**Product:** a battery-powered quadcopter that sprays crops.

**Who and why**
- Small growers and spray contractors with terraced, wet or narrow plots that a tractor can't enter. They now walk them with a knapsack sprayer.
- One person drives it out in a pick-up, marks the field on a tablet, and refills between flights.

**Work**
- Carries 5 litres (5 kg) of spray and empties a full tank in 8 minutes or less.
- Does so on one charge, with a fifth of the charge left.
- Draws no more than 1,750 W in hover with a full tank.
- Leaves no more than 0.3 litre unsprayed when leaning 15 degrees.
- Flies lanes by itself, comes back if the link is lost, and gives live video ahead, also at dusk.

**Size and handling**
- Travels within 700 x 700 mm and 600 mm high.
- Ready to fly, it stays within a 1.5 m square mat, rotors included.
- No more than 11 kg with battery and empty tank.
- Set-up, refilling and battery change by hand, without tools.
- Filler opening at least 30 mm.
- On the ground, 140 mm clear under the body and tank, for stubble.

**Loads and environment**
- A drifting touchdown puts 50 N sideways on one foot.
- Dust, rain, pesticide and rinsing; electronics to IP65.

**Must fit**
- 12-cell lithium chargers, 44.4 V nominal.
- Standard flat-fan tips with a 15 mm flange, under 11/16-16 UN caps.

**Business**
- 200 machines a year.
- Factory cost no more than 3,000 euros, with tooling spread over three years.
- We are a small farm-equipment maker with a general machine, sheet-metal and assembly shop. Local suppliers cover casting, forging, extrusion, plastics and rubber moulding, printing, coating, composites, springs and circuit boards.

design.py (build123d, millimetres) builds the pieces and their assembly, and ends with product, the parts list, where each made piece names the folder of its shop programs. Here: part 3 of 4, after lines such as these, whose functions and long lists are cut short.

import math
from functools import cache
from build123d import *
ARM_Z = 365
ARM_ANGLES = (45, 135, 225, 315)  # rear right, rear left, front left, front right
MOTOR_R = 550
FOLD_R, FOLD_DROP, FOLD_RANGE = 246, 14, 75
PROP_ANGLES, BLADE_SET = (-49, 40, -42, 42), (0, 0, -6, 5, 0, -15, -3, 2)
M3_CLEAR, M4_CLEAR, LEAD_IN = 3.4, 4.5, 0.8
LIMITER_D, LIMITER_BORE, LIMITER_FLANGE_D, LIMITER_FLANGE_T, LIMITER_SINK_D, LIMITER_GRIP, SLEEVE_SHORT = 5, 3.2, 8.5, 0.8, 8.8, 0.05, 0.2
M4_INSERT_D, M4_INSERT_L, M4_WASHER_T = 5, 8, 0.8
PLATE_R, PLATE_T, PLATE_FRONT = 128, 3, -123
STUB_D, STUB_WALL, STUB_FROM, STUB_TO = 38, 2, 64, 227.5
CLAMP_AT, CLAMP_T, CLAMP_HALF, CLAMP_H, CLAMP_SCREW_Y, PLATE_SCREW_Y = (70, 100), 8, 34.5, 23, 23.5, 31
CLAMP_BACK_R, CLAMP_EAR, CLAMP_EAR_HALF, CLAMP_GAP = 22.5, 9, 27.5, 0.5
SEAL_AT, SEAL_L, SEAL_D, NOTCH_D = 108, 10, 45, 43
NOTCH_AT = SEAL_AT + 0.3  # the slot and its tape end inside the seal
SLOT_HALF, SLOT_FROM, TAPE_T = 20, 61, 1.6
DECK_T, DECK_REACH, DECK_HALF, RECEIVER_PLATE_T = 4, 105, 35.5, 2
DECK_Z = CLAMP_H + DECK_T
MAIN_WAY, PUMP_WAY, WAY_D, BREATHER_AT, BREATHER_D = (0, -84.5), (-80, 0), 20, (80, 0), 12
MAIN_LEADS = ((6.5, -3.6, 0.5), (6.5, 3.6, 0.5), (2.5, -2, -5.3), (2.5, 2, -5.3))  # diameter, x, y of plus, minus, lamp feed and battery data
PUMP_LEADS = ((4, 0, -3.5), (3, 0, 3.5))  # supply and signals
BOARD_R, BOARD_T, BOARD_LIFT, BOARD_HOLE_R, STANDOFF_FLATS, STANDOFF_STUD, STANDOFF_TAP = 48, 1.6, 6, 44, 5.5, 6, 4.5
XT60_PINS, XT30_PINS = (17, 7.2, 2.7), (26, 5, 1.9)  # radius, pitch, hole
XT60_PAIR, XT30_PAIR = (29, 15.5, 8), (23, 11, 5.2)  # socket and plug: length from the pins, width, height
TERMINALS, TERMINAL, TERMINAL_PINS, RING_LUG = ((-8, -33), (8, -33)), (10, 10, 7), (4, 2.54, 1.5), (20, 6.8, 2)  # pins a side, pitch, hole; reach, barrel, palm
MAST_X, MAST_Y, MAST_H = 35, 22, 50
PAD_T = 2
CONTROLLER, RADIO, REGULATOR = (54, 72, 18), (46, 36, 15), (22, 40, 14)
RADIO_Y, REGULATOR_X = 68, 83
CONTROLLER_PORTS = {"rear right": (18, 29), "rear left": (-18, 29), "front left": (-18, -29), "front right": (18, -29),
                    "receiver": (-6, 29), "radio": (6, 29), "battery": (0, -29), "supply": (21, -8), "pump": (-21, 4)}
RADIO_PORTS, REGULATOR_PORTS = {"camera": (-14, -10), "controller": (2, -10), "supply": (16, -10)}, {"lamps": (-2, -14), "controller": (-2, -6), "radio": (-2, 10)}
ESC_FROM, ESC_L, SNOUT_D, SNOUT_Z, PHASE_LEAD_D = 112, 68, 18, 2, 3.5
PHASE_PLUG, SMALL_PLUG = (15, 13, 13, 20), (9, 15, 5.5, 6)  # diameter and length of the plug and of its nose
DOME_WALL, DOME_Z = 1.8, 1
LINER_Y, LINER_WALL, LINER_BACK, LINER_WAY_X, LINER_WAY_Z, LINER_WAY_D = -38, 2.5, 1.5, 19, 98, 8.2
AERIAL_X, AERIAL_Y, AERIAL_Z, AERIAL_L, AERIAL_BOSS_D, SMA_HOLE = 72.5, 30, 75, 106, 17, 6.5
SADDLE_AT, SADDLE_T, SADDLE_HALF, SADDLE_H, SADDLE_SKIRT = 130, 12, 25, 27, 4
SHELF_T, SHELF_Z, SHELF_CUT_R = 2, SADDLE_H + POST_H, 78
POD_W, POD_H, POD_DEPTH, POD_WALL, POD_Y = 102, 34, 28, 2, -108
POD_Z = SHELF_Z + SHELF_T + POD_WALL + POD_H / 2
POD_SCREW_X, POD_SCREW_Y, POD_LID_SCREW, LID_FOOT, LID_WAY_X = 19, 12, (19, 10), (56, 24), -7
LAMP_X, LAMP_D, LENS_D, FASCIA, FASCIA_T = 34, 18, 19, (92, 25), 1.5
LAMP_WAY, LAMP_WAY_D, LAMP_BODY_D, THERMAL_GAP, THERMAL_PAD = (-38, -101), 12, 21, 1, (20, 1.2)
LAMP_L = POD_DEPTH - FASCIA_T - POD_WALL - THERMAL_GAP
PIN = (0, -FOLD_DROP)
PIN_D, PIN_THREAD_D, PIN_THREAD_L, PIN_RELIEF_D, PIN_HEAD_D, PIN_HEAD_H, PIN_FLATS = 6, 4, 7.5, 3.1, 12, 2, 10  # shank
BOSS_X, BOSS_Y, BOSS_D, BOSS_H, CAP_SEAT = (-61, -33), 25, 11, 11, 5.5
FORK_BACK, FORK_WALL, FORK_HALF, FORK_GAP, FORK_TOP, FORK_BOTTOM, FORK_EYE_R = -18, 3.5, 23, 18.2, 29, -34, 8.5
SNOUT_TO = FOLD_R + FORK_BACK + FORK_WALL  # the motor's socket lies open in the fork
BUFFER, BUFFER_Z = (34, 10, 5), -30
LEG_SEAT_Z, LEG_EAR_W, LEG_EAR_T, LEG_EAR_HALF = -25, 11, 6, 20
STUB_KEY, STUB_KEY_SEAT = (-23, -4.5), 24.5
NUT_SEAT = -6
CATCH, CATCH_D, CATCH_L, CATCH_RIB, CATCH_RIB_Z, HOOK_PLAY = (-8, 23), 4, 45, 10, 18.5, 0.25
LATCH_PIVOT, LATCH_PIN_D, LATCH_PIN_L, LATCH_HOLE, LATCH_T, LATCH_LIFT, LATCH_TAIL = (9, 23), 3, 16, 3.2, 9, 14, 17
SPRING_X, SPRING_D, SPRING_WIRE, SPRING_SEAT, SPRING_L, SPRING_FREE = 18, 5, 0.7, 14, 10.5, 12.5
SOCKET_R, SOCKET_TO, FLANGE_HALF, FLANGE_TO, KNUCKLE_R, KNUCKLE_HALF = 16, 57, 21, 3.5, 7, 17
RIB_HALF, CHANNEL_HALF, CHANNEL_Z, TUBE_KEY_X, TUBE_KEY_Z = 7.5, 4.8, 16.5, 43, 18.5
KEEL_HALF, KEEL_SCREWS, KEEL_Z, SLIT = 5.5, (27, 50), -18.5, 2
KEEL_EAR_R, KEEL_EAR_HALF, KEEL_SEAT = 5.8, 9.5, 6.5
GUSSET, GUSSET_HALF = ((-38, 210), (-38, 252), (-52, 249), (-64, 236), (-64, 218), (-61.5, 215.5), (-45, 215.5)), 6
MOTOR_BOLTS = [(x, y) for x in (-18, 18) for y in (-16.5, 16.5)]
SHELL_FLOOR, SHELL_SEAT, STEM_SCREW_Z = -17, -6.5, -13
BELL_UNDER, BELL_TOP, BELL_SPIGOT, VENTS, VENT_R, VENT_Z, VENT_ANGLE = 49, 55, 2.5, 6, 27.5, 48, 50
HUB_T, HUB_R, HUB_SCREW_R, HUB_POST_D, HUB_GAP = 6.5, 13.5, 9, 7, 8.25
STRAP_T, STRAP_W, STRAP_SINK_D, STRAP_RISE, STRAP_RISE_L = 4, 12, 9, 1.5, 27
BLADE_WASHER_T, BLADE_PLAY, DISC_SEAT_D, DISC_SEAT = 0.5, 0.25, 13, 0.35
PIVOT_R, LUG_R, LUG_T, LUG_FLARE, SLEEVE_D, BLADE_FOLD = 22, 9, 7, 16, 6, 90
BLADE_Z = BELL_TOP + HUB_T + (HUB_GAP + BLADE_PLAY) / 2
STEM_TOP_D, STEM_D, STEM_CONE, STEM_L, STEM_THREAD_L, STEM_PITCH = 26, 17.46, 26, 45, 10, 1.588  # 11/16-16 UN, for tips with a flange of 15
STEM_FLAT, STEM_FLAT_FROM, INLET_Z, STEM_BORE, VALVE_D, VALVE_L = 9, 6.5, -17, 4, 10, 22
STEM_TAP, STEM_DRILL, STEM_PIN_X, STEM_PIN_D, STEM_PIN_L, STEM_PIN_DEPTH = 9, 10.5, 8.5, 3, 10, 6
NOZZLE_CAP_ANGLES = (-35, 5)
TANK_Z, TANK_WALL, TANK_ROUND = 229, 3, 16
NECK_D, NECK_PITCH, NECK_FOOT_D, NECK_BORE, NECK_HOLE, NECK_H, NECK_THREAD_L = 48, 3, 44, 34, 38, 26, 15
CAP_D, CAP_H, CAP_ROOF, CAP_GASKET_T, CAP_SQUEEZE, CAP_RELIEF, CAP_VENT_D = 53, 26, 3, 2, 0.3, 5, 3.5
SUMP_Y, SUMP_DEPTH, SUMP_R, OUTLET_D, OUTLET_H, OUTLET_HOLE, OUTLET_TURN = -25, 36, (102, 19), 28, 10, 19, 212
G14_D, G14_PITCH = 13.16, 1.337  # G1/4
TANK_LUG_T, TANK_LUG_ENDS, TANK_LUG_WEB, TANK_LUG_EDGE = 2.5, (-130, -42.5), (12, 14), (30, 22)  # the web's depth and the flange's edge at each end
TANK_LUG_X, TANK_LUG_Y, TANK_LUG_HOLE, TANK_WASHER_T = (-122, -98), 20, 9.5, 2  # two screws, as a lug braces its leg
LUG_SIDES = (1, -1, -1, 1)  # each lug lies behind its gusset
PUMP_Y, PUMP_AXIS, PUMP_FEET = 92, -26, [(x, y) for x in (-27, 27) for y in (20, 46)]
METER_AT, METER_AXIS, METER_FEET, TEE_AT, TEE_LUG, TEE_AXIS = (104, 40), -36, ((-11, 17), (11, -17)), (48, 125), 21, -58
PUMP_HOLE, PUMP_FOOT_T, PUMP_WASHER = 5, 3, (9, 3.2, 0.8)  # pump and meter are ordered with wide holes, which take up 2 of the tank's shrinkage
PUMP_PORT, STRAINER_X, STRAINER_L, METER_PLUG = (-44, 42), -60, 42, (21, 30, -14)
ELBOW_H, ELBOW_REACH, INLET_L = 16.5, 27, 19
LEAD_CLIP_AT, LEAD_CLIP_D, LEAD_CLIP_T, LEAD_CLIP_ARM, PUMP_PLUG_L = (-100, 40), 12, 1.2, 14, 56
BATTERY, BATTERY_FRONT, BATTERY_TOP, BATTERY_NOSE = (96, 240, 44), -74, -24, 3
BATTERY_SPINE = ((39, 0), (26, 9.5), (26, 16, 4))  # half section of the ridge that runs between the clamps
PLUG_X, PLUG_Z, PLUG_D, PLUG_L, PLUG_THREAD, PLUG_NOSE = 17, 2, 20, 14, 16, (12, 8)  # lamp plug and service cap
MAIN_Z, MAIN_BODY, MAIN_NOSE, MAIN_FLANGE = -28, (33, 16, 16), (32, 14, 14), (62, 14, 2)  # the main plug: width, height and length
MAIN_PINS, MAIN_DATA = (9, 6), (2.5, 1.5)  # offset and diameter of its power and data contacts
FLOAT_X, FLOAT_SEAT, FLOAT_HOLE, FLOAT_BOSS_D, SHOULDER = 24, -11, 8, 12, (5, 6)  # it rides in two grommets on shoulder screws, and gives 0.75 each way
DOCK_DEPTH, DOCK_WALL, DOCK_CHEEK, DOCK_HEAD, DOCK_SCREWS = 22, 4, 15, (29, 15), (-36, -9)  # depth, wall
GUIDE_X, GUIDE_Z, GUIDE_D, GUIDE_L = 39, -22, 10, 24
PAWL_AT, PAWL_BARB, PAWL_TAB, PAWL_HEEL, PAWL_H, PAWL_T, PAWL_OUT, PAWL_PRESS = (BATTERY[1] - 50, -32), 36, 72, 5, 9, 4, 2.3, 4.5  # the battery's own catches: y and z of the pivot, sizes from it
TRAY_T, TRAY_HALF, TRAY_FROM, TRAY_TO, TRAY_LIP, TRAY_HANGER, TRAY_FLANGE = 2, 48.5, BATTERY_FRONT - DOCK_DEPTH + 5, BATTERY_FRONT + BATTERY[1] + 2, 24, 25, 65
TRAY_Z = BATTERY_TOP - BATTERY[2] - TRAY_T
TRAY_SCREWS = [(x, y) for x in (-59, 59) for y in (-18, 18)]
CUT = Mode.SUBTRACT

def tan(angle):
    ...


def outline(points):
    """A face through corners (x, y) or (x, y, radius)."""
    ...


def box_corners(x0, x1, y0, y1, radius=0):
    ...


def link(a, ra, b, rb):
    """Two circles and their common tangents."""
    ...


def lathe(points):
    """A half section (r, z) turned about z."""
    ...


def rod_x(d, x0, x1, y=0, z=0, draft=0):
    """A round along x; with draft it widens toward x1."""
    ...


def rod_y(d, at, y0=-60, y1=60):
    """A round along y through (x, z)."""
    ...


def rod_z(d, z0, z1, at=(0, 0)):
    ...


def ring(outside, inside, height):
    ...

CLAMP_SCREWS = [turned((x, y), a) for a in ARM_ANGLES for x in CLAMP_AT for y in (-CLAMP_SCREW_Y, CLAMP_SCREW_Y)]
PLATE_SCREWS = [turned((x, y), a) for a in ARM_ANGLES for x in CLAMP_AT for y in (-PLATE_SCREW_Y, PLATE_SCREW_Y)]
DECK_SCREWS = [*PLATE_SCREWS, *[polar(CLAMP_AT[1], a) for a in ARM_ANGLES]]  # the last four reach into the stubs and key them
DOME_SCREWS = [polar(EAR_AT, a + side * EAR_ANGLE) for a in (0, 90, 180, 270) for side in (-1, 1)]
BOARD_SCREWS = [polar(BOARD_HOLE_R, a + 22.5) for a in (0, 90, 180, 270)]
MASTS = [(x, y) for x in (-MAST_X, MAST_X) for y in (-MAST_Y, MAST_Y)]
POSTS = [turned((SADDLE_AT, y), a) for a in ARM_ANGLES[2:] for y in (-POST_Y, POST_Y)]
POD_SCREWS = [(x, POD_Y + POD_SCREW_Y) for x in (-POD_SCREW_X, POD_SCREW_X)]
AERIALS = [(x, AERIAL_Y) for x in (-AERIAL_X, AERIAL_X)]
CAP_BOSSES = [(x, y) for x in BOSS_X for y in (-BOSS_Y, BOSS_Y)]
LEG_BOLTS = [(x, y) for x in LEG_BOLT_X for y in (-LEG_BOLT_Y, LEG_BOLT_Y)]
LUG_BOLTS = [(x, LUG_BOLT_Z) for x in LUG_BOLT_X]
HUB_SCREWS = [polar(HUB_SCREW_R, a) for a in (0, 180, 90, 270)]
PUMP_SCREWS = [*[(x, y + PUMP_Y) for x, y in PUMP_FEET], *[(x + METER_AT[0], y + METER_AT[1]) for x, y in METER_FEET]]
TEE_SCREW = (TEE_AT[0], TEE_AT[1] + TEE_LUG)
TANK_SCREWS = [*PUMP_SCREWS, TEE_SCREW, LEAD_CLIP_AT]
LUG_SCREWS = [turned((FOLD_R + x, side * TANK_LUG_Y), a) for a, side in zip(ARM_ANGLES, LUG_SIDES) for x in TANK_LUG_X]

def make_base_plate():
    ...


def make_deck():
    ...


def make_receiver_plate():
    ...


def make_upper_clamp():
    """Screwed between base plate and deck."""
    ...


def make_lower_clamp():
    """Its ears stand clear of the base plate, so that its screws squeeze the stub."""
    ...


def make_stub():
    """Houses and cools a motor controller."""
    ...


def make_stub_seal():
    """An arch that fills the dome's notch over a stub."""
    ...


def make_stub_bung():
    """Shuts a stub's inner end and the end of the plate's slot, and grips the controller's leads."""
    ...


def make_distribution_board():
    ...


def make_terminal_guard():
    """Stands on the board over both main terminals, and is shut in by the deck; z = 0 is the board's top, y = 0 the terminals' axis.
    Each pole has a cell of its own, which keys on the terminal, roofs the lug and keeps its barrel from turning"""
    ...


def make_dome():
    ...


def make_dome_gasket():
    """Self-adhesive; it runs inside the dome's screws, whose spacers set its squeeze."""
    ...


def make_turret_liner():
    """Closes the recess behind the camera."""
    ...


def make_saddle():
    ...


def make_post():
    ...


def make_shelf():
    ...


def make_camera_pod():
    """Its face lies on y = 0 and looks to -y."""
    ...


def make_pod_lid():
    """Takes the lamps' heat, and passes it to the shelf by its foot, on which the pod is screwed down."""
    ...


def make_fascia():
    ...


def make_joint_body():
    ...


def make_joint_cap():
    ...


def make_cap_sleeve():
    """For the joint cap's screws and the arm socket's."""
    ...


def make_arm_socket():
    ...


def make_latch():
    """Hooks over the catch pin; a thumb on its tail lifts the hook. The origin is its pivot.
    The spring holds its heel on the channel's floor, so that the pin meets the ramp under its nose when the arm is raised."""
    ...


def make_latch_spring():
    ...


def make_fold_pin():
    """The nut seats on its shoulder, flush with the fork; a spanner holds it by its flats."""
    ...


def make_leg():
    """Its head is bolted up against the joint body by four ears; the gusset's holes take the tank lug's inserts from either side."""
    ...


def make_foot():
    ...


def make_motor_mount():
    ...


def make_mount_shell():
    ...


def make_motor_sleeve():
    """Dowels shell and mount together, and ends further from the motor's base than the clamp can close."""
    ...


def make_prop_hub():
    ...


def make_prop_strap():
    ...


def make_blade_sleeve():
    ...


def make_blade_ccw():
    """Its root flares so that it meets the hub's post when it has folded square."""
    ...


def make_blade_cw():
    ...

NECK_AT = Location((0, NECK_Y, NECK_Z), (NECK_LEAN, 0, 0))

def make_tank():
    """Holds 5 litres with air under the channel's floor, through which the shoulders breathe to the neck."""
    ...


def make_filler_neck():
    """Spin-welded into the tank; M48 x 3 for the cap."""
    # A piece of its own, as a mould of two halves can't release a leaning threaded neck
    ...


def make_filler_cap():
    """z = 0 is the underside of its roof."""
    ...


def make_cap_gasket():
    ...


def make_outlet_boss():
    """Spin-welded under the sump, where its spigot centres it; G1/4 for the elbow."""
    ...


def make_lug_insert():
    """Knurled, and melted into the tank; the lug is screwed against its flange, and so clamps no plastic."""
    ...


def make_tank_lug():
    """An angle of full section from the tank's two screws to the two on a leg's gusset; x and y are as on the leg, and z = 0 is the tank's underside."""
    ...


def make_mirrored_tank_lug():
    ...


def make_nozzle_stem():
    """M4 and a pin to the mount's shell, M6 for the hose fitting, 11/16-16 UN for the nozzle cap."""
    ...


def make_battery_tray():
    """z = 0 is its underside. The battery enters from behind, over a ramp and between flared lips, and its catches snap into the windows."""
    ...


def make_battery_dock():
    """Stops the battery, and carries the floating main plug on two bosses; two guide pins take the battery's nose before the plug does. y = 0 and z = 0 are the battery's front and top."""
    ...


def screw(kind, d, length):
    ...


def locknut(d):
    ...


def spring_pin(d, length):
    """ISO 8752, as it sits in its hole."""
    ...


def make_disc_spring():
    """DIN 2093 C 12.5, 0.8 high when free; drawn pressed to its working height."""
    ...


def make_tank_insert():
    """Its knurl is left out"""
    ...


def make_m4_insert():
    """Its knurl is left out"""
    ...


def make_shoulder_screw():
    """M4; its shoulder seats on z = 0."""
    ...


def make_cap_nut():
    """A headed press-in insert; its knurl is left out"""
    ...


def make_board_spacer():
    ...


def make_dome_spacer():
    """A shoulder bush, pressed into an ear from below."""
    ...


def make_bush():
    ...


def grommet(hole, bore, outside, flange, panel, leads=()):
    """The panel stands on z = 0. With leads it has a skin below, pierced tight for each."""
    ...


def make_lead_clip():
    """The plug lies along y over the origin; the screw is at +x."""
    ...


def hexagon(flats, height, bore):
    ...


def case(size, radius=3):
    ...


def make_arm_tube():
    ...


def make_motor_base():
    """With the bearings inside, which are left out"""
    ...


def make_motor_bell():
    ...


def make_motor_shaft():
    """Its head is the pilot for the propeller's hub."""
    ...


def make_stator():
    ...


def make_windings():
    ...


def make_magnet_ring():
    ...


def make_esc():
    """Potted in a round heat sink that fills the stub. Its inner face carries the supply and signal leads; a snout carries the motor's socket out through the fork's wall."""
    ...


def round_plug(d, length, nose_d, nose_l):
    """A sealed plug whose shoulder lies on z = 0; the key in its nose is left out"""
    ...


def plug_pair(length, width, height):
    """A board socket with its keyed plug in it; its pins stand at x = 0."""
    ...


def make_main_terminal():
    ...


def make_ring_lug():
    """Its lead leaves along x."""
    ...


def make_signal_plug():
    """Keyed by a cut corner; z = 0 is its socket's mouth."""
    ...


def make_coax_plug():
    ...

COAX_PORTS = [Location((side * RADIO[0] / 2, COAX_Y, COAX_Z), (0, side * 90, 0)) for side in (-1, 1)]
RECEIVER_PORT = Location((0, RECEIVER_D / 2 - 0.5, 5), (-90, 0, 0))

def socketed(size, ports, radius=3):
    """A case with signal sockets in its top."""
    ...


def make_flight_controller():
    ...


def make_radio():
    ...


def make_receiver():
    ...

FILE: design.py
def make_breather():
    """Its head bears on z = 0; the air passes its side holes and a membrane inside."""
    with BuildPart() as breather:
        add(hexagon(16, 6, 5))
        add(rod_z(BREATHER_D, -8, 0))
        add(rod_z(15, 5, 7))
        add(rod_z(5, -8, 5), mode=CUT)
        add(rod_y(2.5, (0, 3)), mode=CUT)
    return breather.part


def make_camera_socket():
    """Its flange bears on z = 0."""
    return lathe([(0, -9), (4, -9), (4, 0), (5.5, 0), (5.5, 1.5), (2.75, 1.5), (2.75, -4.5), (0, -4.5)])


def make_camera_plug():
    """Angled; its lead leaves along -x."""
    with BuildPart() as plug:
        add(round_plug(*SMALL_PLUG))
        add(rod_x(7, -16, 0, z=10.5))
    return plug.part


def make_aerial():
    with BuildPart() as aerial:
        add(lathe([(0, 0), (4.6, 0), (4.6, 15), (3.6, 15), (3.6, 19), (4.4, 19), (4.4, 26), (3.1, AERIAL_L - 3, 2.8), (0, AERIAL_L - 3)]))
        add(rod_z(6.35, 0, 6), mode=CUT)
    return aerial.part


def make_aerial_socket():
    """SMA bulkhead socket; z = 0 is the inside of the dome."""
    with BuildPart() as socket:
        with Locations((0, 0, -2)):
            add(hexagon(8, 2, 1))
        add(rod_z(6.35, 0, 9.5))
        add(rod_z(4, -8, 0))
    return socket.part


def make_camera():
    """Looks along +z; z = 0 is the back of the pod's front wall."""
    with BuildPart() as camera:
        with Locations((0, 0, -16)):
            add(case((24, 24, 16), 2))
        add(lathe([(0, 0), (LENS_D / 2, 0), (LENS_D / 2, 6), (LENS_D / 2 - 2, 7.5), (5.5, 7.5), (5, 6), (0, 6)]))
    return camera.part


def make_lens():
    return lathe([(0, 6), (5, 6), (5, 6.6), (2, 8, 6), (0, 8)])


def make_lamp():
    return lathe([(0, -LAMP_L), (LAMP_BODY_D / 2, -LAMP_L), (LAMP_BODY_D / 2, 0), (LAMP_D / 2, 0), (LAMP_D / 2, 3.7), (LAMP_D / 2 - 0.6, 3.7), (LAMP_D / 2 - 1.4, 2.6), (0, 2.6)])


def make_lamp_chips():
    with BuildPart() as chips:
        with BuildSketch(Plane.XY.offset(2.6)):
            for across, up in ((2, 3), (4, 1)):
                with GridLocations(3.7, 4.2, across, up):
                    Rectangle(2.8, 2.8)
            Rectangle(11, 0.5)
            with GridLocations(3.7, 0, 2, 1):
                Rectangle(0.5, 9)
        extrude(amount=0.7)
    return chips.part


PAWLS = [Location((side * (BATTERY[0] - PAWL_T) / 2, *PAWL_AT), (0, 90 - side * 90, 0)) for side in (-1, 1)]


def make_battery_catch():
    """The origin is its pivot; the spring that holds it out is left out"""
    t = PAWL_T / 2
    with BuildPart() as catch:
        with BuildSketch():
            add(outline([(-t, -PAWL_HEEL), (t, -PAWL_HEEL, 1), (t, PAWL_BARB - 9), (t + PAWL_OUT, PAWL_BARB - 1.5), (t + PAWL_OUT, PAWL_BARB), (t, PAWL_BARB), (t, PAWL_TAB, 1.5), (-t, PAWL_TAB, 1.5)]))
            Circle(2.1 / 2, mode=CUT)
        extrude(amount=PAWL_H / 2, both=True)
    return catch.part


def make_battery():
    """A hard case whose front lies on y = 0. At the back are its handle, its switch, and two catches that finger and thumb press inward."""
    (x, length, height), t = (BATTERY[0] / 2, *BATTERY[1:]), PAWL_T / 2
    groove = extrude(outline([(-t, -PAWL_HEEL - 1), (t, -PAWL_HEEL - 1), (t, PAWL_TAB), (-t - PAWL_TAB * tan(PAWL_PRESS), PAWL_TAB), (-t, 0)]), PAWL_H / 2 + 0.2, both=True) - rod_z(2, -PAWL_H, PAWL_H)
    with BuildPart() as battery:
        extrude(Plane.XZ * outline(box_corners(-x, x, -height, 0, 4)), -length)
        chamfer(battery.faces().sort_by(Axis.Y)[0].edges(), BATTERY_NOSE)
        extrude(Plane.XZ * outline([(BATTERY_SPINE[0][0], -BATTERY_NOSE), *BATTERY_SPINE, *[(-p[0], *p[1:]) for p in BATTERY_SPINE[::-1]], (-BATTERY_SPINE[0][0], -BATTERY_NOSE)]), -length)
        with BuildSketch(Plane.XZ):  # the socket's contacts are left out
            with Locations((0, MAIN_Z)):
                RectangleRounded(MAIN_NOSE[0] + 0.2, MAIN_NOSE[1] + 0.2, 3)
        extrude(amount=-MAIN_NOSE[2] - 1, mode=CUT)
        for side in (-1, 1):
            add(rod_y(GUIDE_D + 0.4, (side * GUIDE_X, GUIDE_Z), 0, GUIDE_L + 1), mode=CUT)
        with Locations(*PAWLS):
            add(groove, mode=CUT)
        with BuildSketch(Plane.XY.offset(-12)):
            add(outline(box_corners(-36, 36, length - 10, length + 30, 8)))
            add(outline(box_corners(-29, 29, length, length + 23, 3)), mode=CUT)
        extrude(amount=8)
        add(rod_y(12, (0, -26), length, length + 1.5))
    return battery.part


def make_main_plug():
    """The origin is the middle of the battery's socket, at its mouth. Two power and two data contacts lie sunk in the nose; the leads leave upward."""
    flange = FLOAT_SEAT + (SHOULDER[1] - MAIN_FLANGE[2]) / 2
    with BuildPart() as plug:
        with BuildSketch(Plane.XZ.offset(1)):
            RectangleRounded(*MAIN_NOSE[:2], 3)
        extrude(amount=-MAIN_NOSE[2] - 1)
        chamfer(plug.faces().sort_by(Axis.Y)[-1].edges(), 1.5)
        with BuildSketch(Plane.XZ.offset(1)):
            RectangleRounded(*MAIN_BODY[:2], 2)
        extrude(amount=MAIN_BODY[2])
        with BuildSketch(Plane.XZ.offset(-flange)):
            SlotOverall(*MAIN_FLANGE[:2])
            with Locations((-FLOAT_X, 0), (FLOAT_X, 0)):
                Circle(FLOAT_HOLE / 2, mode=CUT)
        extrude(amount=-MAIN_FLANGE[2])
        for side in (-1, 1):
            add(rod_y(MAIN_PINS[1], (side * MAIN_PINS[0], 0), 0, MAIN_NOSE[2]), mode=CUT)
            add(rod_y(MAIN_DATA[1], (0, side * MAIN_DATA[0]), MAIN_NOSE[2] / 2, MAIN_NOSE[2]), mode=CUT)
    return plug.part


def make_dock_socket():
    """For the lamps, or for service; its flange bears on the dock's front, at z = 0."""
    r, end = PLUG_THREAD / 2, -DOCK_WALL - 3.5
    return lathe([(0, end - 8), (6, end - 8), (6, end), (r, end), (r, 0), (PLUG_D / 2, 0), (PLUG_D / 2, 2), (PLUG_NOSE[0] / 2, 2), (PLUG_NOSE[0] / 2, 2 - PLUG_NOSE[1]), (0, 2 - PLUG_NOSE[1])])


def make_cap_vent():
    """Pushed into the cap's roof from inside; its two rubber flaps are left out"""
    r = CAP_VENT_D / 2
    return lathe([(0.9, -7), (6, -7, 2), (6, 0), (r, 0), (r, CAP_ROOF), (0.9, CAP_ROOF)])

def make_pump():
    """Hangs by its foot at z = 0; the head's ports look along x, with the bypass valve under them, and the motor's stator carries the rotor at the back."""
    inlet, outlet = PUMP_PORT
    with BuildPart() as pump:
        extrude(outline(box_corners(-33, 33, 14, 52, 5)), -PUMP_FOOT_T)
        extrude(Plane.XZ.offset(16) * outline(box_corners(-21, 21, PUMP_AXIS - 22, -PUMP_FOOT_T, 6)), -66)
        add(rod_y(30, (0, PUMP_AXIS), 50, 66))
        add(rod_z(16, PUMP_AXIS - 30, PUMP_AXIS, (-4, -4)))
        add(rod_x(17, inlet, 0, z=PUMP_AXIS))
        add(rod_x(13, 0, outlet, z=PUMP_AXIS))
        add(rod_x(10, inlet, inlet + 16, z=PUMP_AXIS), mode=CUT)
        add(rod_x(6.1, outlet - 14, outlet, z=PUMP_AXIS), mode=CUT)
        add(rod_x(4, inlet, outlet, z=PUMP_AXIS), mode=CUT)
        add(rod_x(5.5, METER_PLUG[0] - 6, *METER_PLUG), mode=CUT)
        with Locations(*PUMP_FEET):
            Hole(PUMP_HOLE / 2)
    return pump.part


def make_strainer():
    """Its stem is pushed into the pump's inlet; the bowl unscrews downward with the sieve, which is left out"""
    inlet = PUMP_PORT[0]
    with BuildPart() as strainer:
        add(rod_z(28, PUMP_AXIS - 12, PUMP_AXIS + 11, (STRAINER_X, 0)))
        with Locations((STRAINER_X, 0, PUMP_AXIS)):
            add(lathe([(0, -44), (12, -44, 5), (12, -12), (0, -12)]))
        add(rod_x(17, inlet - STRAINER_L, inlet, z=PUMP_AXIS))
        add(rod_x(10, inlet, inlet + 16, z=PUMP_AXIS))
        add(rod_x(10.1, inlet - STRAINER_L, inlet - STRAINER_L + 14, z=PUMP_AXIS), mode=CUT)
        add(rod_x(7, inlet - STRAINER_L, inlet + 16, z=PUMP_AXIS), mode=CUT)
    return strainer.part


def make_pump_plug():
    """Both halves, along y; the rear one lies in the clip."""
    with BuildPart() as plug:
        add(rod_y(LEAD_CLIP_D, (0, 0), -14, PUMP_PLUG_L - 14))
        add(rod_y(LEAD_CLIP_D + 2, (0, 0), 10, 22))
    return plug.part


def make_pump_rotor():
    return lathe([(15.1, 0.5), (20, 0.5), (20, 19, 3), (0, 19), (0, 16.2), (15.1, 16.2)])


def make_flow_meter():
    with BuildPart() as meter:
        extrude(link(METER_FEET[0], 6, METER_FEET[1], 6), PUMP_FOOT_T, dir=(0, 0, -1))
        add(rod_z(27, METER_AXIS - 8, -2))
        add(rod_y(12, (0, METER_AXIS), -26, 26))
        for y0, y1 in ((-27, -13), (13, 27)):
            add(rod_y(6.1, (0, METER_AXIS), y0, y1), mode=CUT)
        add(rod_y(4, (0, METER_AXIS)), mode=CUT)
        with Locations(*METER_FEET):
            Hole(PUMP_HOLE / 2)
    return meter.part


def make_tee():
    """Its lug bears on z = 0; the inlet looks to -y."""
    with BuildPart() as tee:
        add(rod_x(12, -20, 20, 9, TEE_AXIS))
        add(rod_y(12, (0, TEE_AXIS), -11, 9))
        extrude(outline(box_corners(-5, 5, 9, 27, 3)), -PUMP_FOOT_T)
        extrude(outline(box_corners(-5, 5, 7, 12)), TEE_AXIS)
        add(rod_x(6.1, -21, 21, 9, TEE_AXIS), mode=CUT)
        add(rod_y(6.1, (0, TEE_AXIS), -12, 9), mode=CUT)
        with Locations((0, TEE_LUG)):
            Hole(M3_CLEAR / 2)
    return tee.part


def make_elbow_stud():
    with BuildPart() as stud:
        add(hexagon(16, 5.5, 7))
        add(lathe([(3.5, -7), (G14_D / 2 - 0.8, -7), (G14_D / 2, -6.2), (G14_D / 2, 0), (4.5, 0), (4.5, 9.5), (3.5, 9.5)]))
    return stud.part


def make_elbow_body():
    with BuildPart() as body:
        add(rod_z(18, 5.5, ELBOW_H))
        for d, x0, x1 in ((18, 0, ELBOW_REACH - 3), (12, ELBOW_REACH - 3, ELBOW_REACH - 2), (14, ELBOW_REACH - 2, ELBOW_REACH)):
            add(rod_x(d, x0, x1, z=ELBOW_H))
        with Locations(Location((0, 0, ELBOW_H), (0, 90, 0))):
            Sphere(9)
        add(rod_z(9, 5, 9.5), mode=CUT)
        add(rod_z(7, 5, ELBOW_H + 2), mode=CUT)
        add(rod_x(7.2, 0, ELBOW_REACH, z=ELBOW_H), mode=CUT)
        add(rod_x(10.2, 6, ELBOW_REACH, z=ELBOW_H), mode=CUT)
    return body.part


def make_inlet_fitting():
    with BuildPart() as fitting:
        add(hexagon(12, 4, 7))
        add(lathe([(1.5, -5), (2.4, -5), (3, -4.4), (3, 0), (5.9, 0), (5.9, 16), (5.3, 16.5), (3.95, 16.5), (3.95, 17.6), (5, 17.6), (5, INLET_L), (3.1, INLET_L), (3.1, 2), (1.5, 2)]))
    return fitting.part


def make_check_valve():
    return lathe([(1.8, -1), (7.4, -1), (7.4, 0), (VALVE_D / 2 - 0.1, 0), (VALVE_D / 2 - 0.1, VALVE_L - 2), (1.8, VALVE_L - 2)])


def make_nozzle_tip():
    with BuildPart() as tip:
        add(lathe([(0.6, -14), (5.5, -14, 2), (5.5, -3.5), (7.4, -3.5), (7.4, -1), (2, -1), (2, -11), (0.6, -12.5)]))
        extrude(Plane.XZ * outline([(-1.2, -14.1), (1.2, -14.1), (0, -12.4)]), 8, both=True, mode=CUT)
    return tip.part


def make_nozzle_cap():
    with BuildPart() as cap:
        add(lathe([(0, -10), (9, -10), (11.5, -4), (11.5, 11), (0, 11)]))
        extrude(Plane.XZ * outline([(-17, -8, 2), (17, -8, 2), (18.5, 11, 2), (-18.5, 11, 2)]), 2.5, both=True)
        add(lathe([(0, -11), (5.6, -11), (5.6, -3.5), (STEM_D / 2, -3.5), (STEM_D / 2, 12), (0, 12)]), mode=CUT)
    return cap.part


# ======================================================================== Places
def across(at, y):
    """On a pin's axis through (x, z), with z pointing away from the middle."""
    return Location((at[0], y, at[1]), (-math.copysign(90, y), 0, 0))


def spot(place, *point):
    return list((place * Pos(*point)).position)


def heading(place, *way):
    return list(Vector(spot(place, *way)) - Vector(spot(place, 0, 0, 0)))


def run(d, finish, *stations):
    """A cable or hose through stations (body, place, point) or (body, place, point, direction)."""
    points = [Vector(spot(s[1], *s[2])) for s in stations]
    chords = [(b - a).normalized() for a, b in zip(points, points[1:])]
    ways = [Vector(heading(s[1], *s[3])) if len(s) > 3 else chords[max(k - 1, 0)] + chords[min(k, len(chords) - 1)] for k, s in enumerate(stations)]
    return {"d": d, "finish": finish, "through": [[s[0], list(p), list(w.normalized())] for s, p, w in zip(stations, points, ways)]}


def on(body, place, *points):
    """Stations on one body: (x, y, z), or (x, y, z, direction)."""
    return [(body, place, p[:3], *p[3:]) for p in points]


FLIP, FORWARD = Rot(180, 0, 0), Rot(90, 0, 0)
CENTRE = Pos(0, 0, ARM_Z)
ARMS = [CENTRE * Rot(0, 0, a) for a in ARM_ANGLES]
FOLDS = [arm * Pos(FOLD_R, 0, 0) for arm in ARMS]
LEGS = [fold * Pos(0, 0, -ARM_Z) for fold in FOLDS]
MOTORS = [arm * Pos(MOTOR_R, 0, 0) for arm in ARMS]
ROTORS = [motor * Rot(0, 0, p - a) for motor, p, a in zip(MOTORS, PROP_ANGLES, ARM_ANGLES)]
BLADES = [ROTORS[n // 2] * Rot(0, 0, 180 * n) * Pos(PIVOT_R, 0, BLADE_Z) * Rot(0, 0, angle) for n, angle in enumerate(BLADE_SET)]
STEMS = [motor * Pos(0, 0, SHELL_FLOOR) for motor in MOTORS[:2]]
TIPS = [stem * Pos(0, 0, -STEM_L) for stem in STEMS]
POD = CENTRE * Pos(0, POD_Y, POD_Z)
POD_WALL_BACK = POD * Pos(0, FASCIA_T + POD_WALL, 0) * FORWARD
PACK = CENTRE * Pos(0, BATTERY_FRONT, BATTERY_TOP)
TANK = Pos(0, 0, TANK_Z)
NECK = TANK * NECK_AT
CAP = NECK * Pos(0, 0, NECK_H + CAP_GASKET_T - CAP_SQUEEZE) * Rot(0, 0, -15)
PUMP, METER, TEE = TANK * Pos(0, PUMP_Y, 0), TANK * Pos(*METER_AT, 0), TANK * Pos(*TEE_AT, 0)
LEAD_CLIP = TANK * Pos(LEAD_CLIP_AT[0] - LEAD_CLIP_ARM, LEAD_CLIP_AT[1], 0) * FLIP
PUMP_PLUG = LEAD_CLIP * Pos(0, 0, LEAD_CLIP_D / 2 + LEAD_CLIP_T)
OUTLET = TANK * Pos(0, SUMP_Y, -SUMP_DEPTH - OUTLET_H)
ELBOW = OUTLET * Rot(0, 0, OUTLET_TURN) * FLIP
BOARD_TOP = BOARD_LIFT + BOARD_T
LUGS = [CENTRE * Pos(*at, BOARD_TOP + TERMINAL[2]) * Rot(0, 0, -90) for at in TERMINALS]
CONTROLLER_AT, RADIO_AT, REGULATOR_AT = CENTRE * Pos(0, 0, DECK_Z + PAD_T), CENTRE * Pos(0, RADIO_Y, DECK_Z), CENTRE * Pos(REGULATOR_X, 0, DECK_Z)
RECEIVER_AT = CENTRE * Pos(0, 0, DECK_Z + MAST_H + RECEIVER_PLATE_T)
PORTS = {**{(unit, name): place * Pos(*at, size[2]) for unit, place, size, ports in (("Flight controller", CONTROLLER_AT, CONTROLLER, CONTROLLER_PORTS), ("Radio", RADIO_AT, RADIO, RADIO_PORTS),
                                                                                    ("Regulator", REGULATOR_AT, REGULATOR, REGULATOR_PORTS)) for name, at in ports.items()},
         ("Satellite receiver", "controller"): RECEIVER_AT * RECEIVER_PORT}
CAMERA_PORT = CENTRE * Pos(LINER_WAY_X, LINER_Y, LINER_WAY_Z) * FORWARD
SERVICE_PORT, LAMP_PORT = (PACK * Pos(x, -DOCK_DEPTH, PLUG_Z) * FORWARD for x in (PLUG_X, -PLUG_X))
FLOATS = [PACK * Pos(x, FLOAT_SEAT, MAIN_Z) * Rot(-90, 0, 0) for x in (-FLOAT_X, FLOAT_X)]
PHASE_PORTS = [arm * Pos(SNOUT_TO, 0, SNOUT_Z) * Rot(0, 90, 0) for arm in ARMS]
METER_PORT = PUMP * Pos(*METER_PLUG) * Rot(0, 90, 0)
ON_PLATE = Rot(0, 0, 90) * Rot(90, 0, 0)  # stands a flat piece across an arm

if __name__ == "__main__":
    upper_clamp, lower_clamp, stub, stub_seal, stub_bung, esc = make_upper_clamp(), make_lower_clamp(), make_stub(), make_stub_seal(), make_stub_bung(), make_esc()
    joint_body, joint_cap, arm_socket, latch, latch_spring, fold_pin = make_joint_body(), make_joint_cap(), make_arm_socket(), make_latch(), make_latch_spring(), make_fold_pin()
    leg, foot, arm_tube, motor_mount, mount_shell = make_leg(), make_foot(), make_arm_tube(), make_motor_mount(), make_mount_shell()
    motor_base, motor_bell, motor_shaft, stator, windings, magnet_ring = make_motor_base(), make_motor_bell(), make_motor_shaft(), make_stator(), make_windings(), make_magnet_ring()
    prop_hub, prop_strap, blade_sleeve, blade_ccw, blade_cw = make_prop_hub(), make_prop_strap(), make_blade_sleeve(), make_blade_ccw(), make_blade_cw()
    saddle, post, dome_gasket, nozzle_stem, tank_lug, mirrored_tank_lug = make_saddle(), make_post(), make_dome_gasket(), make_nozzle_stem(), make_tank_lug(), make_mirrored_tank_lug()
    cap_sleeve, motor_sleeve, cap_nut, tank_insert, lug_insert = make_cap_sleeve(), make_motor_sleeve(), make_cap_nut(), make_tank_insert(), make_lug_insert()
    bush, aerial, aerial_socket, disc_spring, buffer = make_bush(), make_aerial(), make_aerial_socket(), make_disc_spring(), case(BUFFER, 1)
    lamp, lamp_chips, inlet_fitting, check_valve, nozzle_tip, nozzle_cap = make_lamp(), make_lamp_chips(), make_inlet_fitting(), make_check_valve(), make_nozzle_tip(), make_nozzle_cap()
    catch_pin, latch_pin, stem_pin = spring_pin(CATCH_D, CATCH_L), spring_pin(LATCH_PIN_D, LATCH_PIN_L), spring_pin(STEM_PIN_D, STEM_PIN_L)
    blade_washer, board_spacer, dome_spacer, thermal_pad = ring(2 * LUG_R, SLEEVE_D + 0.1, BLADE_WASHER_T), make_board_spacer(), make_dome_spacer(), rod_z(THERMAL_PAD[0], -THERMAL_PAD[1], 0)
    m3_washer, m4_washer, large_washer, pump_washer = ring(7, 3.2, 0.5), ring(9, 4.3, M4_WASHER_T), ring(15, 5.3, TANK_WASHER_T), ring(*PUMP_WASHER)
    mast, aerial_nut, dock_nut, xt60, xt30 = hexagon(5.5, MAST_H, 3), hexagon(8, 1.7, 6.35), hexagon(19, 2.5, PLUG_THREAD), plug_pair(*XT60_PAIR), plug_pair(*XT30_PAIR)
    main_terminal, ring_lug, signal_plug, coax_plug, phase_plug, battery_catch = make_main_terminal(), make_ring_lug(), make_signal_plug(), make_coax_plug(), round_plug(*PHASE_PLUG), make_battery_catch()
    slot_tape = extrude(outline(box_corners(STUB_FROM, NOTCH_AT, -TAPE_T / 2, TAPE_T / 2)), PLATE_T)
    m4_insert, shoulder_screw, dock_socket, float_grommet = make_m4_insert(), make_shoulder_screw(), make_dock_socket(), grommet(FLOAT_HOLE, SHOULDER[0], 12, 2, MAIN_FLANGE[2])
    lamps = [POD_WALL_BACK * Pos(x, 0, 0) for x in (-LAMP_X, LAMP_X)]
    ear_under, lug_out, strap_z = LEG_SEAT_Z - LEG_EAR_T, GUSSET_HALF + TANK_LUG_T, BELL_TOP + HUB_T + HUB_GAP
    root_top, root_under = LUG_T / 2 + BLADE_WASHER_T, -LUG_T / 2 - BLADE_WASHER_T

    assembly = Compound(children=[
        CENTRE * Pos(0, 0, -PLATE_T) * make_base_plate(),  # Base plate-1
        CENTRE * Pos(*MAIN_WAY, -PLATE_T) * grommet(WAY_D, 16, 25, 2, PLATE_T, MAIN_LEADS),  # Main grommet-1
        CENTRE * Pos(*PUMP_WAY, -PLATE_T) * grommet(WAY_D, 16, 25, 2, PLATE_T, PUMP_LEADS),  # Pump grommet-1
        CENTRE * Pos(*BREATHER_AT, -PLATE_T) * FLIP * make_breather(),  # Breather-1
        CENTRE * Pos(*BREATHER_AT, 0) * hexagon(15, 2.8, BREATHER_D),  # Breather nut-1
        *[arm * Pos(0, side * (SLOT_HALF - TAPE_T / 2), -PLATE_T) * slot_tape for arm in ARMS for side in (-1, 1)],  # Slot tape
        *[arm * Pos(x - CLAMP_T / 2, 0, 0) * ON_PLATE * upper_clamp for arm in ARMS for x in CLAMP_AT],  # Upper clamp
        *[arm * Pos(x - CLAMP_T / 2, 0, 0) * ON_PLATE * lower_clamp for arm in ARMS for x in CLAMP_AT],  # Lower clamp
        *[CENTRE * Pos(*at, -PLATE_T) * FLIP * screw("ISO7380", 3, 8) for at in PLATE_SCREWS],  # Plate screw
        *[CENTRE * Pos(*at, -PLATE_T - CLAMP_GAP - CLAMP_EAR) * FLIP * screw("ISO4762", 3, 20) for at in CLAMP_SCREWS],  # Clamp screw
        *[arm * Pos(STUB_FROM, 0, 0) * stub for arm in ARMS],  # Stub
        *[arm * Pos(SEAL_AT, 0, 0) * ON_PLATE * stub_seal for arm in ARMS],  # Stub seal
        *[arm * Pos(STUB_FROM, 0, 0) * ON_PLATE * stub_bung for arm in ARMS],  # Stub bung
        *[arm * Pos(ESC_FROM, 0, 0) * esc for arm in ARMS],  # Motor controller
        *[arm * Pos(SADDLE_AT, 0, STUB_D / 2) * screw("ISO7380", 3, 8) for arm in ARMS[:2]],  # Controller screw
        CENTRE * Pos(0, 0, CLAMP_H) * make_deck(),  # Deck-1
        *[CENTRE * Pos(*at, DECK_Z) * screw("ISO7380", 3, 10) for at in DECK_SCREWS],  # Deck screw

        *[CENTRE * Pos(*at, 0) * board_spacer for at in BOARD_SCREWS],  # Board spacer
        CENTRE * Pos(0, 0, BOARD_LIFT) * make_distribution_board(),  # Distribution board-1
        *[CENTRE * Pos(*at, BOARD_TOP) * screw("ISO7380", 3, 5) for at in BOARD_SCREWS],  # Board screw
        *[arm * Pos(XT60_PINS[0], 0, BOARD_TOP) * xt60 for arm in ARMS],  # Controller connector
        *[CENTRE * Pos(*at, BOARD_TOP) * main_terminal for at in TERMINALS],  # Main connector
        *[place * ring_lug for place in LUGS],  # Ring lug
        *[place * Pos(0, 0, RING_LUG[2]) * screw("ISO7380", 5, 8) for place in LUGS],  # Terminal screw
        CENTRE * Pos(0, TERMINALS[0][1], BOARD_TOP) * make_terminal_guard(),  # Terminal guard-1
        *[CENTRE * Rot(0, 0, a) * Pos(XT30_PINS[0], 0, BOARD_TOP) * xt30 for a in (0, 180)],  # Small connector
        CENTRE * Pos(0, 0, DECK_Z) * case((CONTROLLER[0] - 6, CONTROLLER[1] - 6, PAD_T)),  # Damping pad-1
        CONTROLLER_AT * make_flight_controller(),  # Flight controller-1
        RADIO_AT * make_radio(),  # Radio-1
        REGULATOR_AT * socketed(REGULATOR, REGULATOR_PORTS),  # Regulator-1
        *[CENTRE * Pos(*at, DECK_Z) * mast for at in MASTS],  # Mast
        *[CENTRE * Pos(*at, CLAMP_H) * FLIP * screw("ISO7380", 3, 8) for at in MASTS],  # Mast screw
        *[CENTRE * Pos(*at, DECK_Z + MAST_H + RECEIVER_PLATE_T) * screw("ISO7380", 3, 8) for at in MASTS],  # Mast screw
        CENTRE * Pos(0, 0, DECK_Z + MAST_H) * make_receiver_plate(),  # Receiver plate-1
        RECEIVER_AT * make_receiver(),  # Satellite receiver-1
        *[place * signal_plug for place in PORTS.values()],  # Signal plug
        *[RADIO_AT * port * coax_plug for port in COAX_PORTS],  # Coax plug

        *[CENTRE * Rot(0, 0, a) * dome_gasket for a in (0, 90, 180, 270)],  # Dome gasket
        CENTRE * make_dome(),  # Dome-1
        CENTRE * make_turret_liner(),  # Turret liner-1
        CAMERA_PORT * make_camera_socket(),  # Camera socket-1
        CAMERA_PORT * Pos(0, 0, -LINER_BACK) * FLIP * hexagon(10, 2, 8),  # Camera nut-1
        CAMERA_PORT * Pos(0, 0, 1.5) * make_camera_plug(),  # Camera plug-1
        *[CENTRE * Pos(*at, 0) * dome_spacer for at in DOME_SCREWS],  # Dome spacer
        *[CENTRE * Pos(*at, DOME_Z + DOME_WALL) * screw("ISO7380", 3, 6) for at in DOME_SCREWS],  # Dome screw
        *[CENTRE * Pos(*at, AERIAL_Z - DOME_WALL) * aerial_socket for at in AERIALS],  # Aerial socket
        *[CENTRE * Pos(*at, AERIAL_Z) * aerial_nut for at in AERIALS],  # Aerial nut
        *[CENTRE * Pos(*at, AERIAL_Z + 2) * aerial for at in AERIALS],  # Aerial
        *[arm * Pos(SADDLE_AT - SADDLE_T / 2, 0, 0) * ON_PLATE * saddle for arm in ARMS[2:]],  # Saddle
        *[arm * Pos(SADDLE_AT, 0, SADDLE_H) * screw("ISO7380", 3, 16) for arm in ARMS[2:]],  # Saddle screw
        *[CENTRE * Pos(*at, SADDLE_H) * post for at in POSTS],  # Post
        CENTRE * Pos(0, 0, SHELF_Z) * make_shelf(),  # Shelf-1
        CENTRE * Pos(*LAMP_WAY, SHELF_Z) * grommet(LAMP_WAY_D, 8, 16, 2, SHELF_T),  # Shelf grommet-1
        *[CENTRE * Pos(*at, SHELF_Z + SHELF_T) * screw("ISO4762", 3, 8) for at in POSTS],  # Shelf screw
        POD * make_camera_pod(),  # Camera pod-1
        POD * Pos(0, FASCIA_T, 0) * FORWARD * make_fascia(),  # Fascia-1
        POD * Pos(0, POD_DEPTH + POD_WALL, 0) * FORWARD * make_pod_lid(),  # Pod lid-1
        POD * Pos(LID_WAY_X, POD_DEPTH + POD_WALL, LINER_WAY_Z - POD_Z) * FORWARD * grommet(LAMP_WAY_D, 8, 16, 2, POD_WALL),  # Lid grommet-1
        *[POD * across((side * POD_LID_SCREW[0], side * POD_LID_SCREW[1]), POD_DEPTH + POD_WALL) * screw("TAPPING", 2.2, 6.5) for side in (-1, 1)],  # Lid screw
        *[CENTRE * Pos(*at, SHELF_Z) * FLIP * screw("TAPPING", 2.9, 13) for at in POD_SCREWS],  # Pod screw
        POD_WALL_BACK * make_camera(),  # Camera-1
        POD_WALL_BACK * make_lens(),  # Camera lens-1
        *[place * lamp for place in lamps],  # Lamp
        *[place * lamp_chips for place in lamps],  # Lamp chips
        *[place * Pos(0, 0, -LAMP_L) * thermal_pad for place in lamps],  # Thermal pad

        *[fold * joint_body for fold in FOLDS],  # Joint body
        *[fold * Pos(FORK_BACK + FORK_WALL, 0, BUFFER_Z) * ON_PLATE * buffer for fold in FOLDS],  # Fold buffer
        *[fold * Pos(*at, NUT_SEAT) * cap_nut for fold in FOLDS for at in CAP_BOSSES],  # Cap nut
        *[fold * joint_cap for fold in FOLDS],  # Joint cap
        *[fold * Pos(*at, CAP_SEAT) * FLIP * cap_sleeve for fold in FOLDS for at in CAP_BOSSES],  # Cap sleeve
        *[fold * Pos(*at, CAP_SEAT + LIMITER_FLANGE_T) * screw("ISO4762", 3, 12) for fold in FOLDS for at in CAP_BOSSES],  # Cap screw
        *[fold * across(STUB_KEY, side * STUB_KEY_SEAT) * screw("ISO7380", 3, 8) for fold in FOLDS for side in (-1, 1)],  # Stub key
        *[fold * across(CATCH, CATCH_L / 2) * FLIP * catch_pin for fold in FOLDS],  # Catch pin
        *[place * leg for place in LEGS],  # Leg
        *[place * foot for place in LEGS],  # Foot
        *[fold * Pos(*at, LEG_SEAT_Z) * FLIP * m4_insert for fold in FOLDS for at in LEG_BOLTS],  # Leg insert
        *[fold * Pos(*at, ear_under) * FLIP * m4_washer for fold in FOLDS for at in LEG_BOLTS],  # Leg washer
        *[fold * Pos(*at, ear_under - M4_WASHER_T) * FLIP * screw("ISO7380", 4, 14) for fold in FOLDS for at in LEG_BOLTS],  # Leg bolt
        *[fold * across(PIN, -FORK_HALF - 0.5) * FLIP * fold_pin for fold in FOLDS],  # Fold pin
        *[fold * across(PIN, FORK_HALF + 0.5) * m4_washer for fold in FOLDS],  # Pin washer
        *[fold * across(PIN, FORK_HALF + 1.3) * locknut(PIN_THREAD_D) for fold in FOLDS],  # Pin nut

        *[fold * arm_socket for fold in FOLDS],  # Arm socket
        *[fold * across(PIN, side * KNUCKLE_HALF) * bush for fold in FOLDS for side in (-1, 1)],  # Fold bush
        *[fold * Pos(LATCH_PIVOT[0], LATCH_T / 2, LATCH_PIVOT[1]) * FORWARD * latch for fold in FOLDS],  # Latch
        *[fold * across(LATCH_PIVOT, LATCH_PIN_L / 2) * FLIP * latch_pin for fold in FOLDS],  # Latch pin
        *[fold * Pos(SPRING_X, 0, SPRING_SEAT) * latch_spring for fold in FOLDS],  # Latch spring
        *[fold * arm_tube for fold in FOLDS],  # Arm tube
        *[fold * across((x, KEEL_Z), -KEEL_SEAT) * FLIP * cap_sleeve for fold in FOLDS for x in KEEL_SCREWS],  # Cap sleeve
        *[fold * across((x, KEEL_Z), -KEEL_SEAT - LIMITER_FLANGE_T) * screw("ISO4762", 3, 16) for fold in FOLDS for x in KEEL_SCREWS],  # Socket screw
        *[fold * across((x, KEEL_Z), KEEL_SEAT) * FLIP * cap_nut for fold in FOLDS for x in KEEL_SCREWS],  # Socket nut
        *[fold * Pos(TUBE_KEY_X, 0, TUBE_KEY_Z) * screw("ISO4762", 3, 8) for fold in FOLDS],  # Tube key
        *[port * phase_plug for port in PHASE_PORTS],  # Phase plug
        *[motor * motor_mount for motor in MOTORS],  # Motor mount
        *[motor * mount_shell for motor in MOTORS],  # Mount shell
        *[motor * Pos(*at, SHELL_SEAT) * motor_sleeve for motor in MOTORS for at in MOTOR_BOLTS],  # Motor sleeve
        *[motor * Pos(*at, SHELL_SEAT - LIMITER_FLANGE_T) * FLIP * screw("ISO4762", 3, 30) for motor in MOTORS for at in MOTOR_BOLTS],  # Motor screw
        *[motor * motor_base for motor in MOTORS],  # Motor base
        *[motor * stator for motor in MOTORS],  # Stator
        *[motor * windings for motor in MOTORS],  # Windings

        *[rotor * motor_bell for rotor in ROTORS],  # Motor bell
        *[rotor * magnet_ring for rotor in ROTORS],  # Magnet ring
        *[rotor * motor_shaft for rotor in ROTORS],  # Motor shaft
        *[rotor * Pos(0, 0, BELL_TOP) * prop_hub for rotor in ROTORS],  # Prop hub
        *[rotor * Pos(*at, BELL_TOP + HUB_T) * screw("ISO4762", 3, 12) for rotor in ROTORS for at in HUB_SCREWS[2:]],  # Hub screw
        *[rotor * Pos(0, 0, strap_z) * prop_strap for rotor in ROTORS],  # Prop strap
        *[rotor * Pos(*at, strap_z + STRAP_T + STRAP_RISE) * screw("ISO7380", 3, 25) for rotor in ROTORS for at in HUB_SCREWS[:2]],  # Strap screw
        *[place * Pos(0, 0, root_top + STRAP_T) * screw("ISO10642", 4, 18) for place in BLADES],  # Blade screw
        *[place * Pos(0, 0, root_under - BLADE_PLAY - DISC_SEAT) * blade_sleeve for place in BLADES],  # Blade sleeve
        *[place * Pos(0, 0, z) * blade_washer for z in (root_under, LUG_T / 2) for place in BLADES],  # Blade washer

        *[place * Pos(0, 0, root_under - BLADE_PLAY - DISC_SEAT) * disc_spring for place in BLADES],  # Disc spring
        *[BLADES[k] * blade_ccw for k in (0, 1, 4, 5)],  # Blade CCW
        *[BLADES[k] * blade_cw for k in (2, 3, 6, 7)],  # Blade CW

        *[stem * nozzle_stem for stem in STEMS],  # Nozzle stem
        *[motor * Pos(0, 0, STEM_SCREW_Z) * screw("ISO10642", 4, 12) for motor in MOTORS[:2]],  # Stem screw
        *[stem * Pos(STEM_PIN_X, 0, -STEM_PIN_DEPTH) * stem_pin for stem in STEMS],  # Stem pin
        *[stem * Pos(-STEM_FLAT, 0, INLET_Z) * Rot(0, -90, 0) * inlet_fitting for stem in STEMS],  # Inlet fitting
        *[tip * check_valve for tip in TIPS],  # Check valve
        *[tip * Rot(0, 0, 90 - a) * nozzle_tip for tip, a in zip(TIPS, ARM_ANGLES)],  # Nozzle tip
        *[tip * Rot(0, 0, turn - a) * nozzle_cap for tip, turn, a in zip(TIPS, NOZZLE_CAP_ANGLES, ARM_ANGLES)],  # Nozzle cap

        TANK * make_tank(),  # Tank-1
        NECK * make_filler_neck(),  # Filler neck-1
        CAP * make_filler_cap(),  # Filler cap-1
        CAP * Pos(0, 0, -CAP_GASKET_T) * make_cap_gasket(),  # Cap gasket-1
        CAP * make_cap_vent(),  # Cap vent-1
        *[place * Pos(0, 0, TANK_Z) * tank_lug for place, side in zip(LEGS, LUG_SIDES) if side > 0],  # Tank lug
        *[place * Pos(0, 0, TANK_Z) * mirrored_tank_lug for place, side in zip(LEGS, LUG_SIDES) if side < 0],  # Mirrored tank lug
        *[TANK * Pos(*at, 0) * lug_insert for at in LUG_SCREWS],  # Lug insert
        *[TANK * Pos(*at, -TANK_LUG_T) * FLIP * large_washer for at in LUG_SCREWS],  # Tank washer
        *[TANK * Pos(*at, -TANK_LUG_T - TANK_WASHER_T) * FLIP * screw("ISO7380", 5, 12) for at in LUG_SCREWS],  # Lug screw
        *[place * across(at, side * GUSSET_HALF) * m4_insert for place, side in zip(LEGS, LUG_SIDES) for at in LUG_BOLTS],  # Gusset insert
        *[place * across(at, side * lug_out) * screw("ISO7380", 4, 10) for place, side in zip(LEGS, LUG_SIDES) for at in LUG_BOLTS],  # Lug bolt
        OUTLET * make_outlet_boss(),  # Outlet boss-1
        ELBOW * make_elbow_stud(),  # Elbow stud-1
        ELBOW * make_elbow_body(),  # Elbow body-1
        *[TANK * Pos(*at, 0) * FLIP * tank_insert for at in TANK_SCREWS],  # Tank insert
        *[TANK * Pos(*at, -PUMP_FOOT_T) * FLIP * pump_washer for at in PUMP_SCREWS],  # Pump washer
        *[TANK * Pos(*at, -PUMP_FOOT_T - PUMP_WASHER[2]) * FLIP * screw("ISO4762", 3, 8) for at in PUMP_SCREWS],  # Tank screw
        TANK * Pos(*TEE_SCREW, -PUMP_FOOT_T) * FLIP * screw("ISO4762", 3, 8),  # Tank screw-7
        LEAD_CLIP * make_lead_clip(),  # Lead clip-1
        LEAD_CLIP * Pos(LEAD_CLIP_ARM, 0, 2 * LEAD_CLIP_T) * m3_washer,  # Clip washer-1
        LEAD_CLIP * Pos(LEAD_CLIP_ARM, 0, 2 * LEAD_CLIP_T + 0.5) * screw("ISO4762", 3, 8),  # Clip screw-1
        PUMP_PLUG * make_pump_plug(),  # Pump plug-1
        PUMP * make_pump(),  # Pump-1
        PUMP * make_strainer(),  # Strainer-1
        METER_PORT * round_plug(*SMALL_PLUG),  # Meter plug-1
        PUMP * across((0, PUMP_AXIS), 50) * make_pump_rotor(),  # Pump rotor-1
        METER * make_flow_meter(),  # Flow meter-1
        TEE * make_tee(),  # Tee-1

        CENTRE * Pos(0, 0, TRAY_Z) * make_battery_tray(),  # Battery tray-1
        *[CENTRE * Pos(*at, -PLATE_T - TRAY_T) * FLIP * screw("ISO7380", 3, 5) for at in TRAY_SCREWS],  # Tray screw
        PACK * make_battery(),  # Battery-1
        *[PACK * place * battery_catch for place in PAWLS],  # Battery catch
        PACK * make_battery_dock(),  # Battery dock-1
        *[PACK * Pos(side * (TRAY_HALF + TRAY_T), -DOCK_DEPTH / 2, z) * Rot(0, side * 90, 0) * screw("TAPPING", 2.9, 9.5) for side in (-1, 1) for z in DOCK_SCREWS],  # Dock screw
        LAMP_PORT * dock_socket,  # Lamp socket-1
        LAMP_PORT * Pos(0, 0, 2) * round_plug(PLUG_D, PLUG_L - 2, *PLUG_NOSE),  # Lamp plug-1
        SERVICE_PORT * dock_socket,  # Service socket-1
        SERVICE_PORT * Pos(0, 0, 2) * round_plug(PLUG_D, PLUG_L - 2, *PLUG_NOSE),  # Service cap-1
        *[port * Pos(0, 0, -DOCK_WALL) * FLIP * dock_nut for port in (SERVICE_PORT, LAMP_PORT)],  # Dock nut
        PACK * Pos(0, 0, MAIN_Z) * make_main_plug(),  # Main plug-1
        *[place * m4_insert for place in FLOATS],  # Dock insert
        *[place * Pos(0, 0, (SHOULDER[1] - MAIN_FLANGE[2]) / 2) * float_grommet for place in FLOATS],  # Plug grommet
        *[place * shoulder_screw for place in FLOATS],  # Plug screw
    ])

    def made(material, finish, **more):
        return {"material": material, "finish": finish, **more}

    def unit(name, material, finish, grams, **more):
        return {"bought": name, "material": material, "finish": finish, "grams": grams, **more}

    def part(name, finish="stainless steel"):
        return {"bought": name, "finish": finish}

    def thread(male, d, pitch, start, end):
        return {"male": male, "d": d, "pitch": pitch, "from": list(start), "to": list(end)}

    def c(name, k, each=1):
        """The copies of a piece that belong to arm k."""
        return [f"{name}-{k * each + n + 1}" for n in range(each)]

    def put(copies, way=(0, 0, 1), travel=60, **more):
        return {"put": [copies] if isinstance(copies, str) else list(copies), "from": list(way), "travel": travel, **more}

    def group(name, first, *steps):
        return {"group": name, "steps": [{"put": [first] if isinstance(first, str) else list(first)}, *steps]}

    BLACK, PALE, GREEN, BLACK_STEEL = "#1c1c1e plastic", "#cfd0cc plastic", "#7f9f9b paint", "blackened steel"
    ANODISED, MILKY, WHITE = "#18181a anodised", "#e6e6e4 plastic", "#e6e6e4 paint"
    NYLON, LAMINATE = "PA6-GF30", "phenolic laminate"
    ELBOW_NAME = "water fitting, angled, G1/4 to 10 mm tube, 10 bar"
    PUMP_NAME = "brushless motor 44 V 40 W with driver and diaphragm pump head, 3.5 l/min, 6 bar, with a bypass valve that opens at 4.5 bar, IP67"
    MOTOR_NAME = "brushless outrunner motor 62 x 13, 170 KV, 44 V 1200 W, balanced, with sealed bearings, coated windings and three 2.5 mm2 leads"
    CAMERA_NAME, LAMP_NAME = "sealed camera module 1080p 5 V 1.5 W, IP67", "sealed LED lamp module 12 V 3 W, IP67"
    BATTERY_NAME = "slide-in lithium polymer battery 12S 44.4 V 7 Ah in a hard case, with sprung catches, switch, precharge, 120 A fuse, protection board, thermistor and CAN gauge"
    SPLIT_NAME = "split membrane grommet for a 20 mm hole, 3 mm panel, pierced for {} leads"
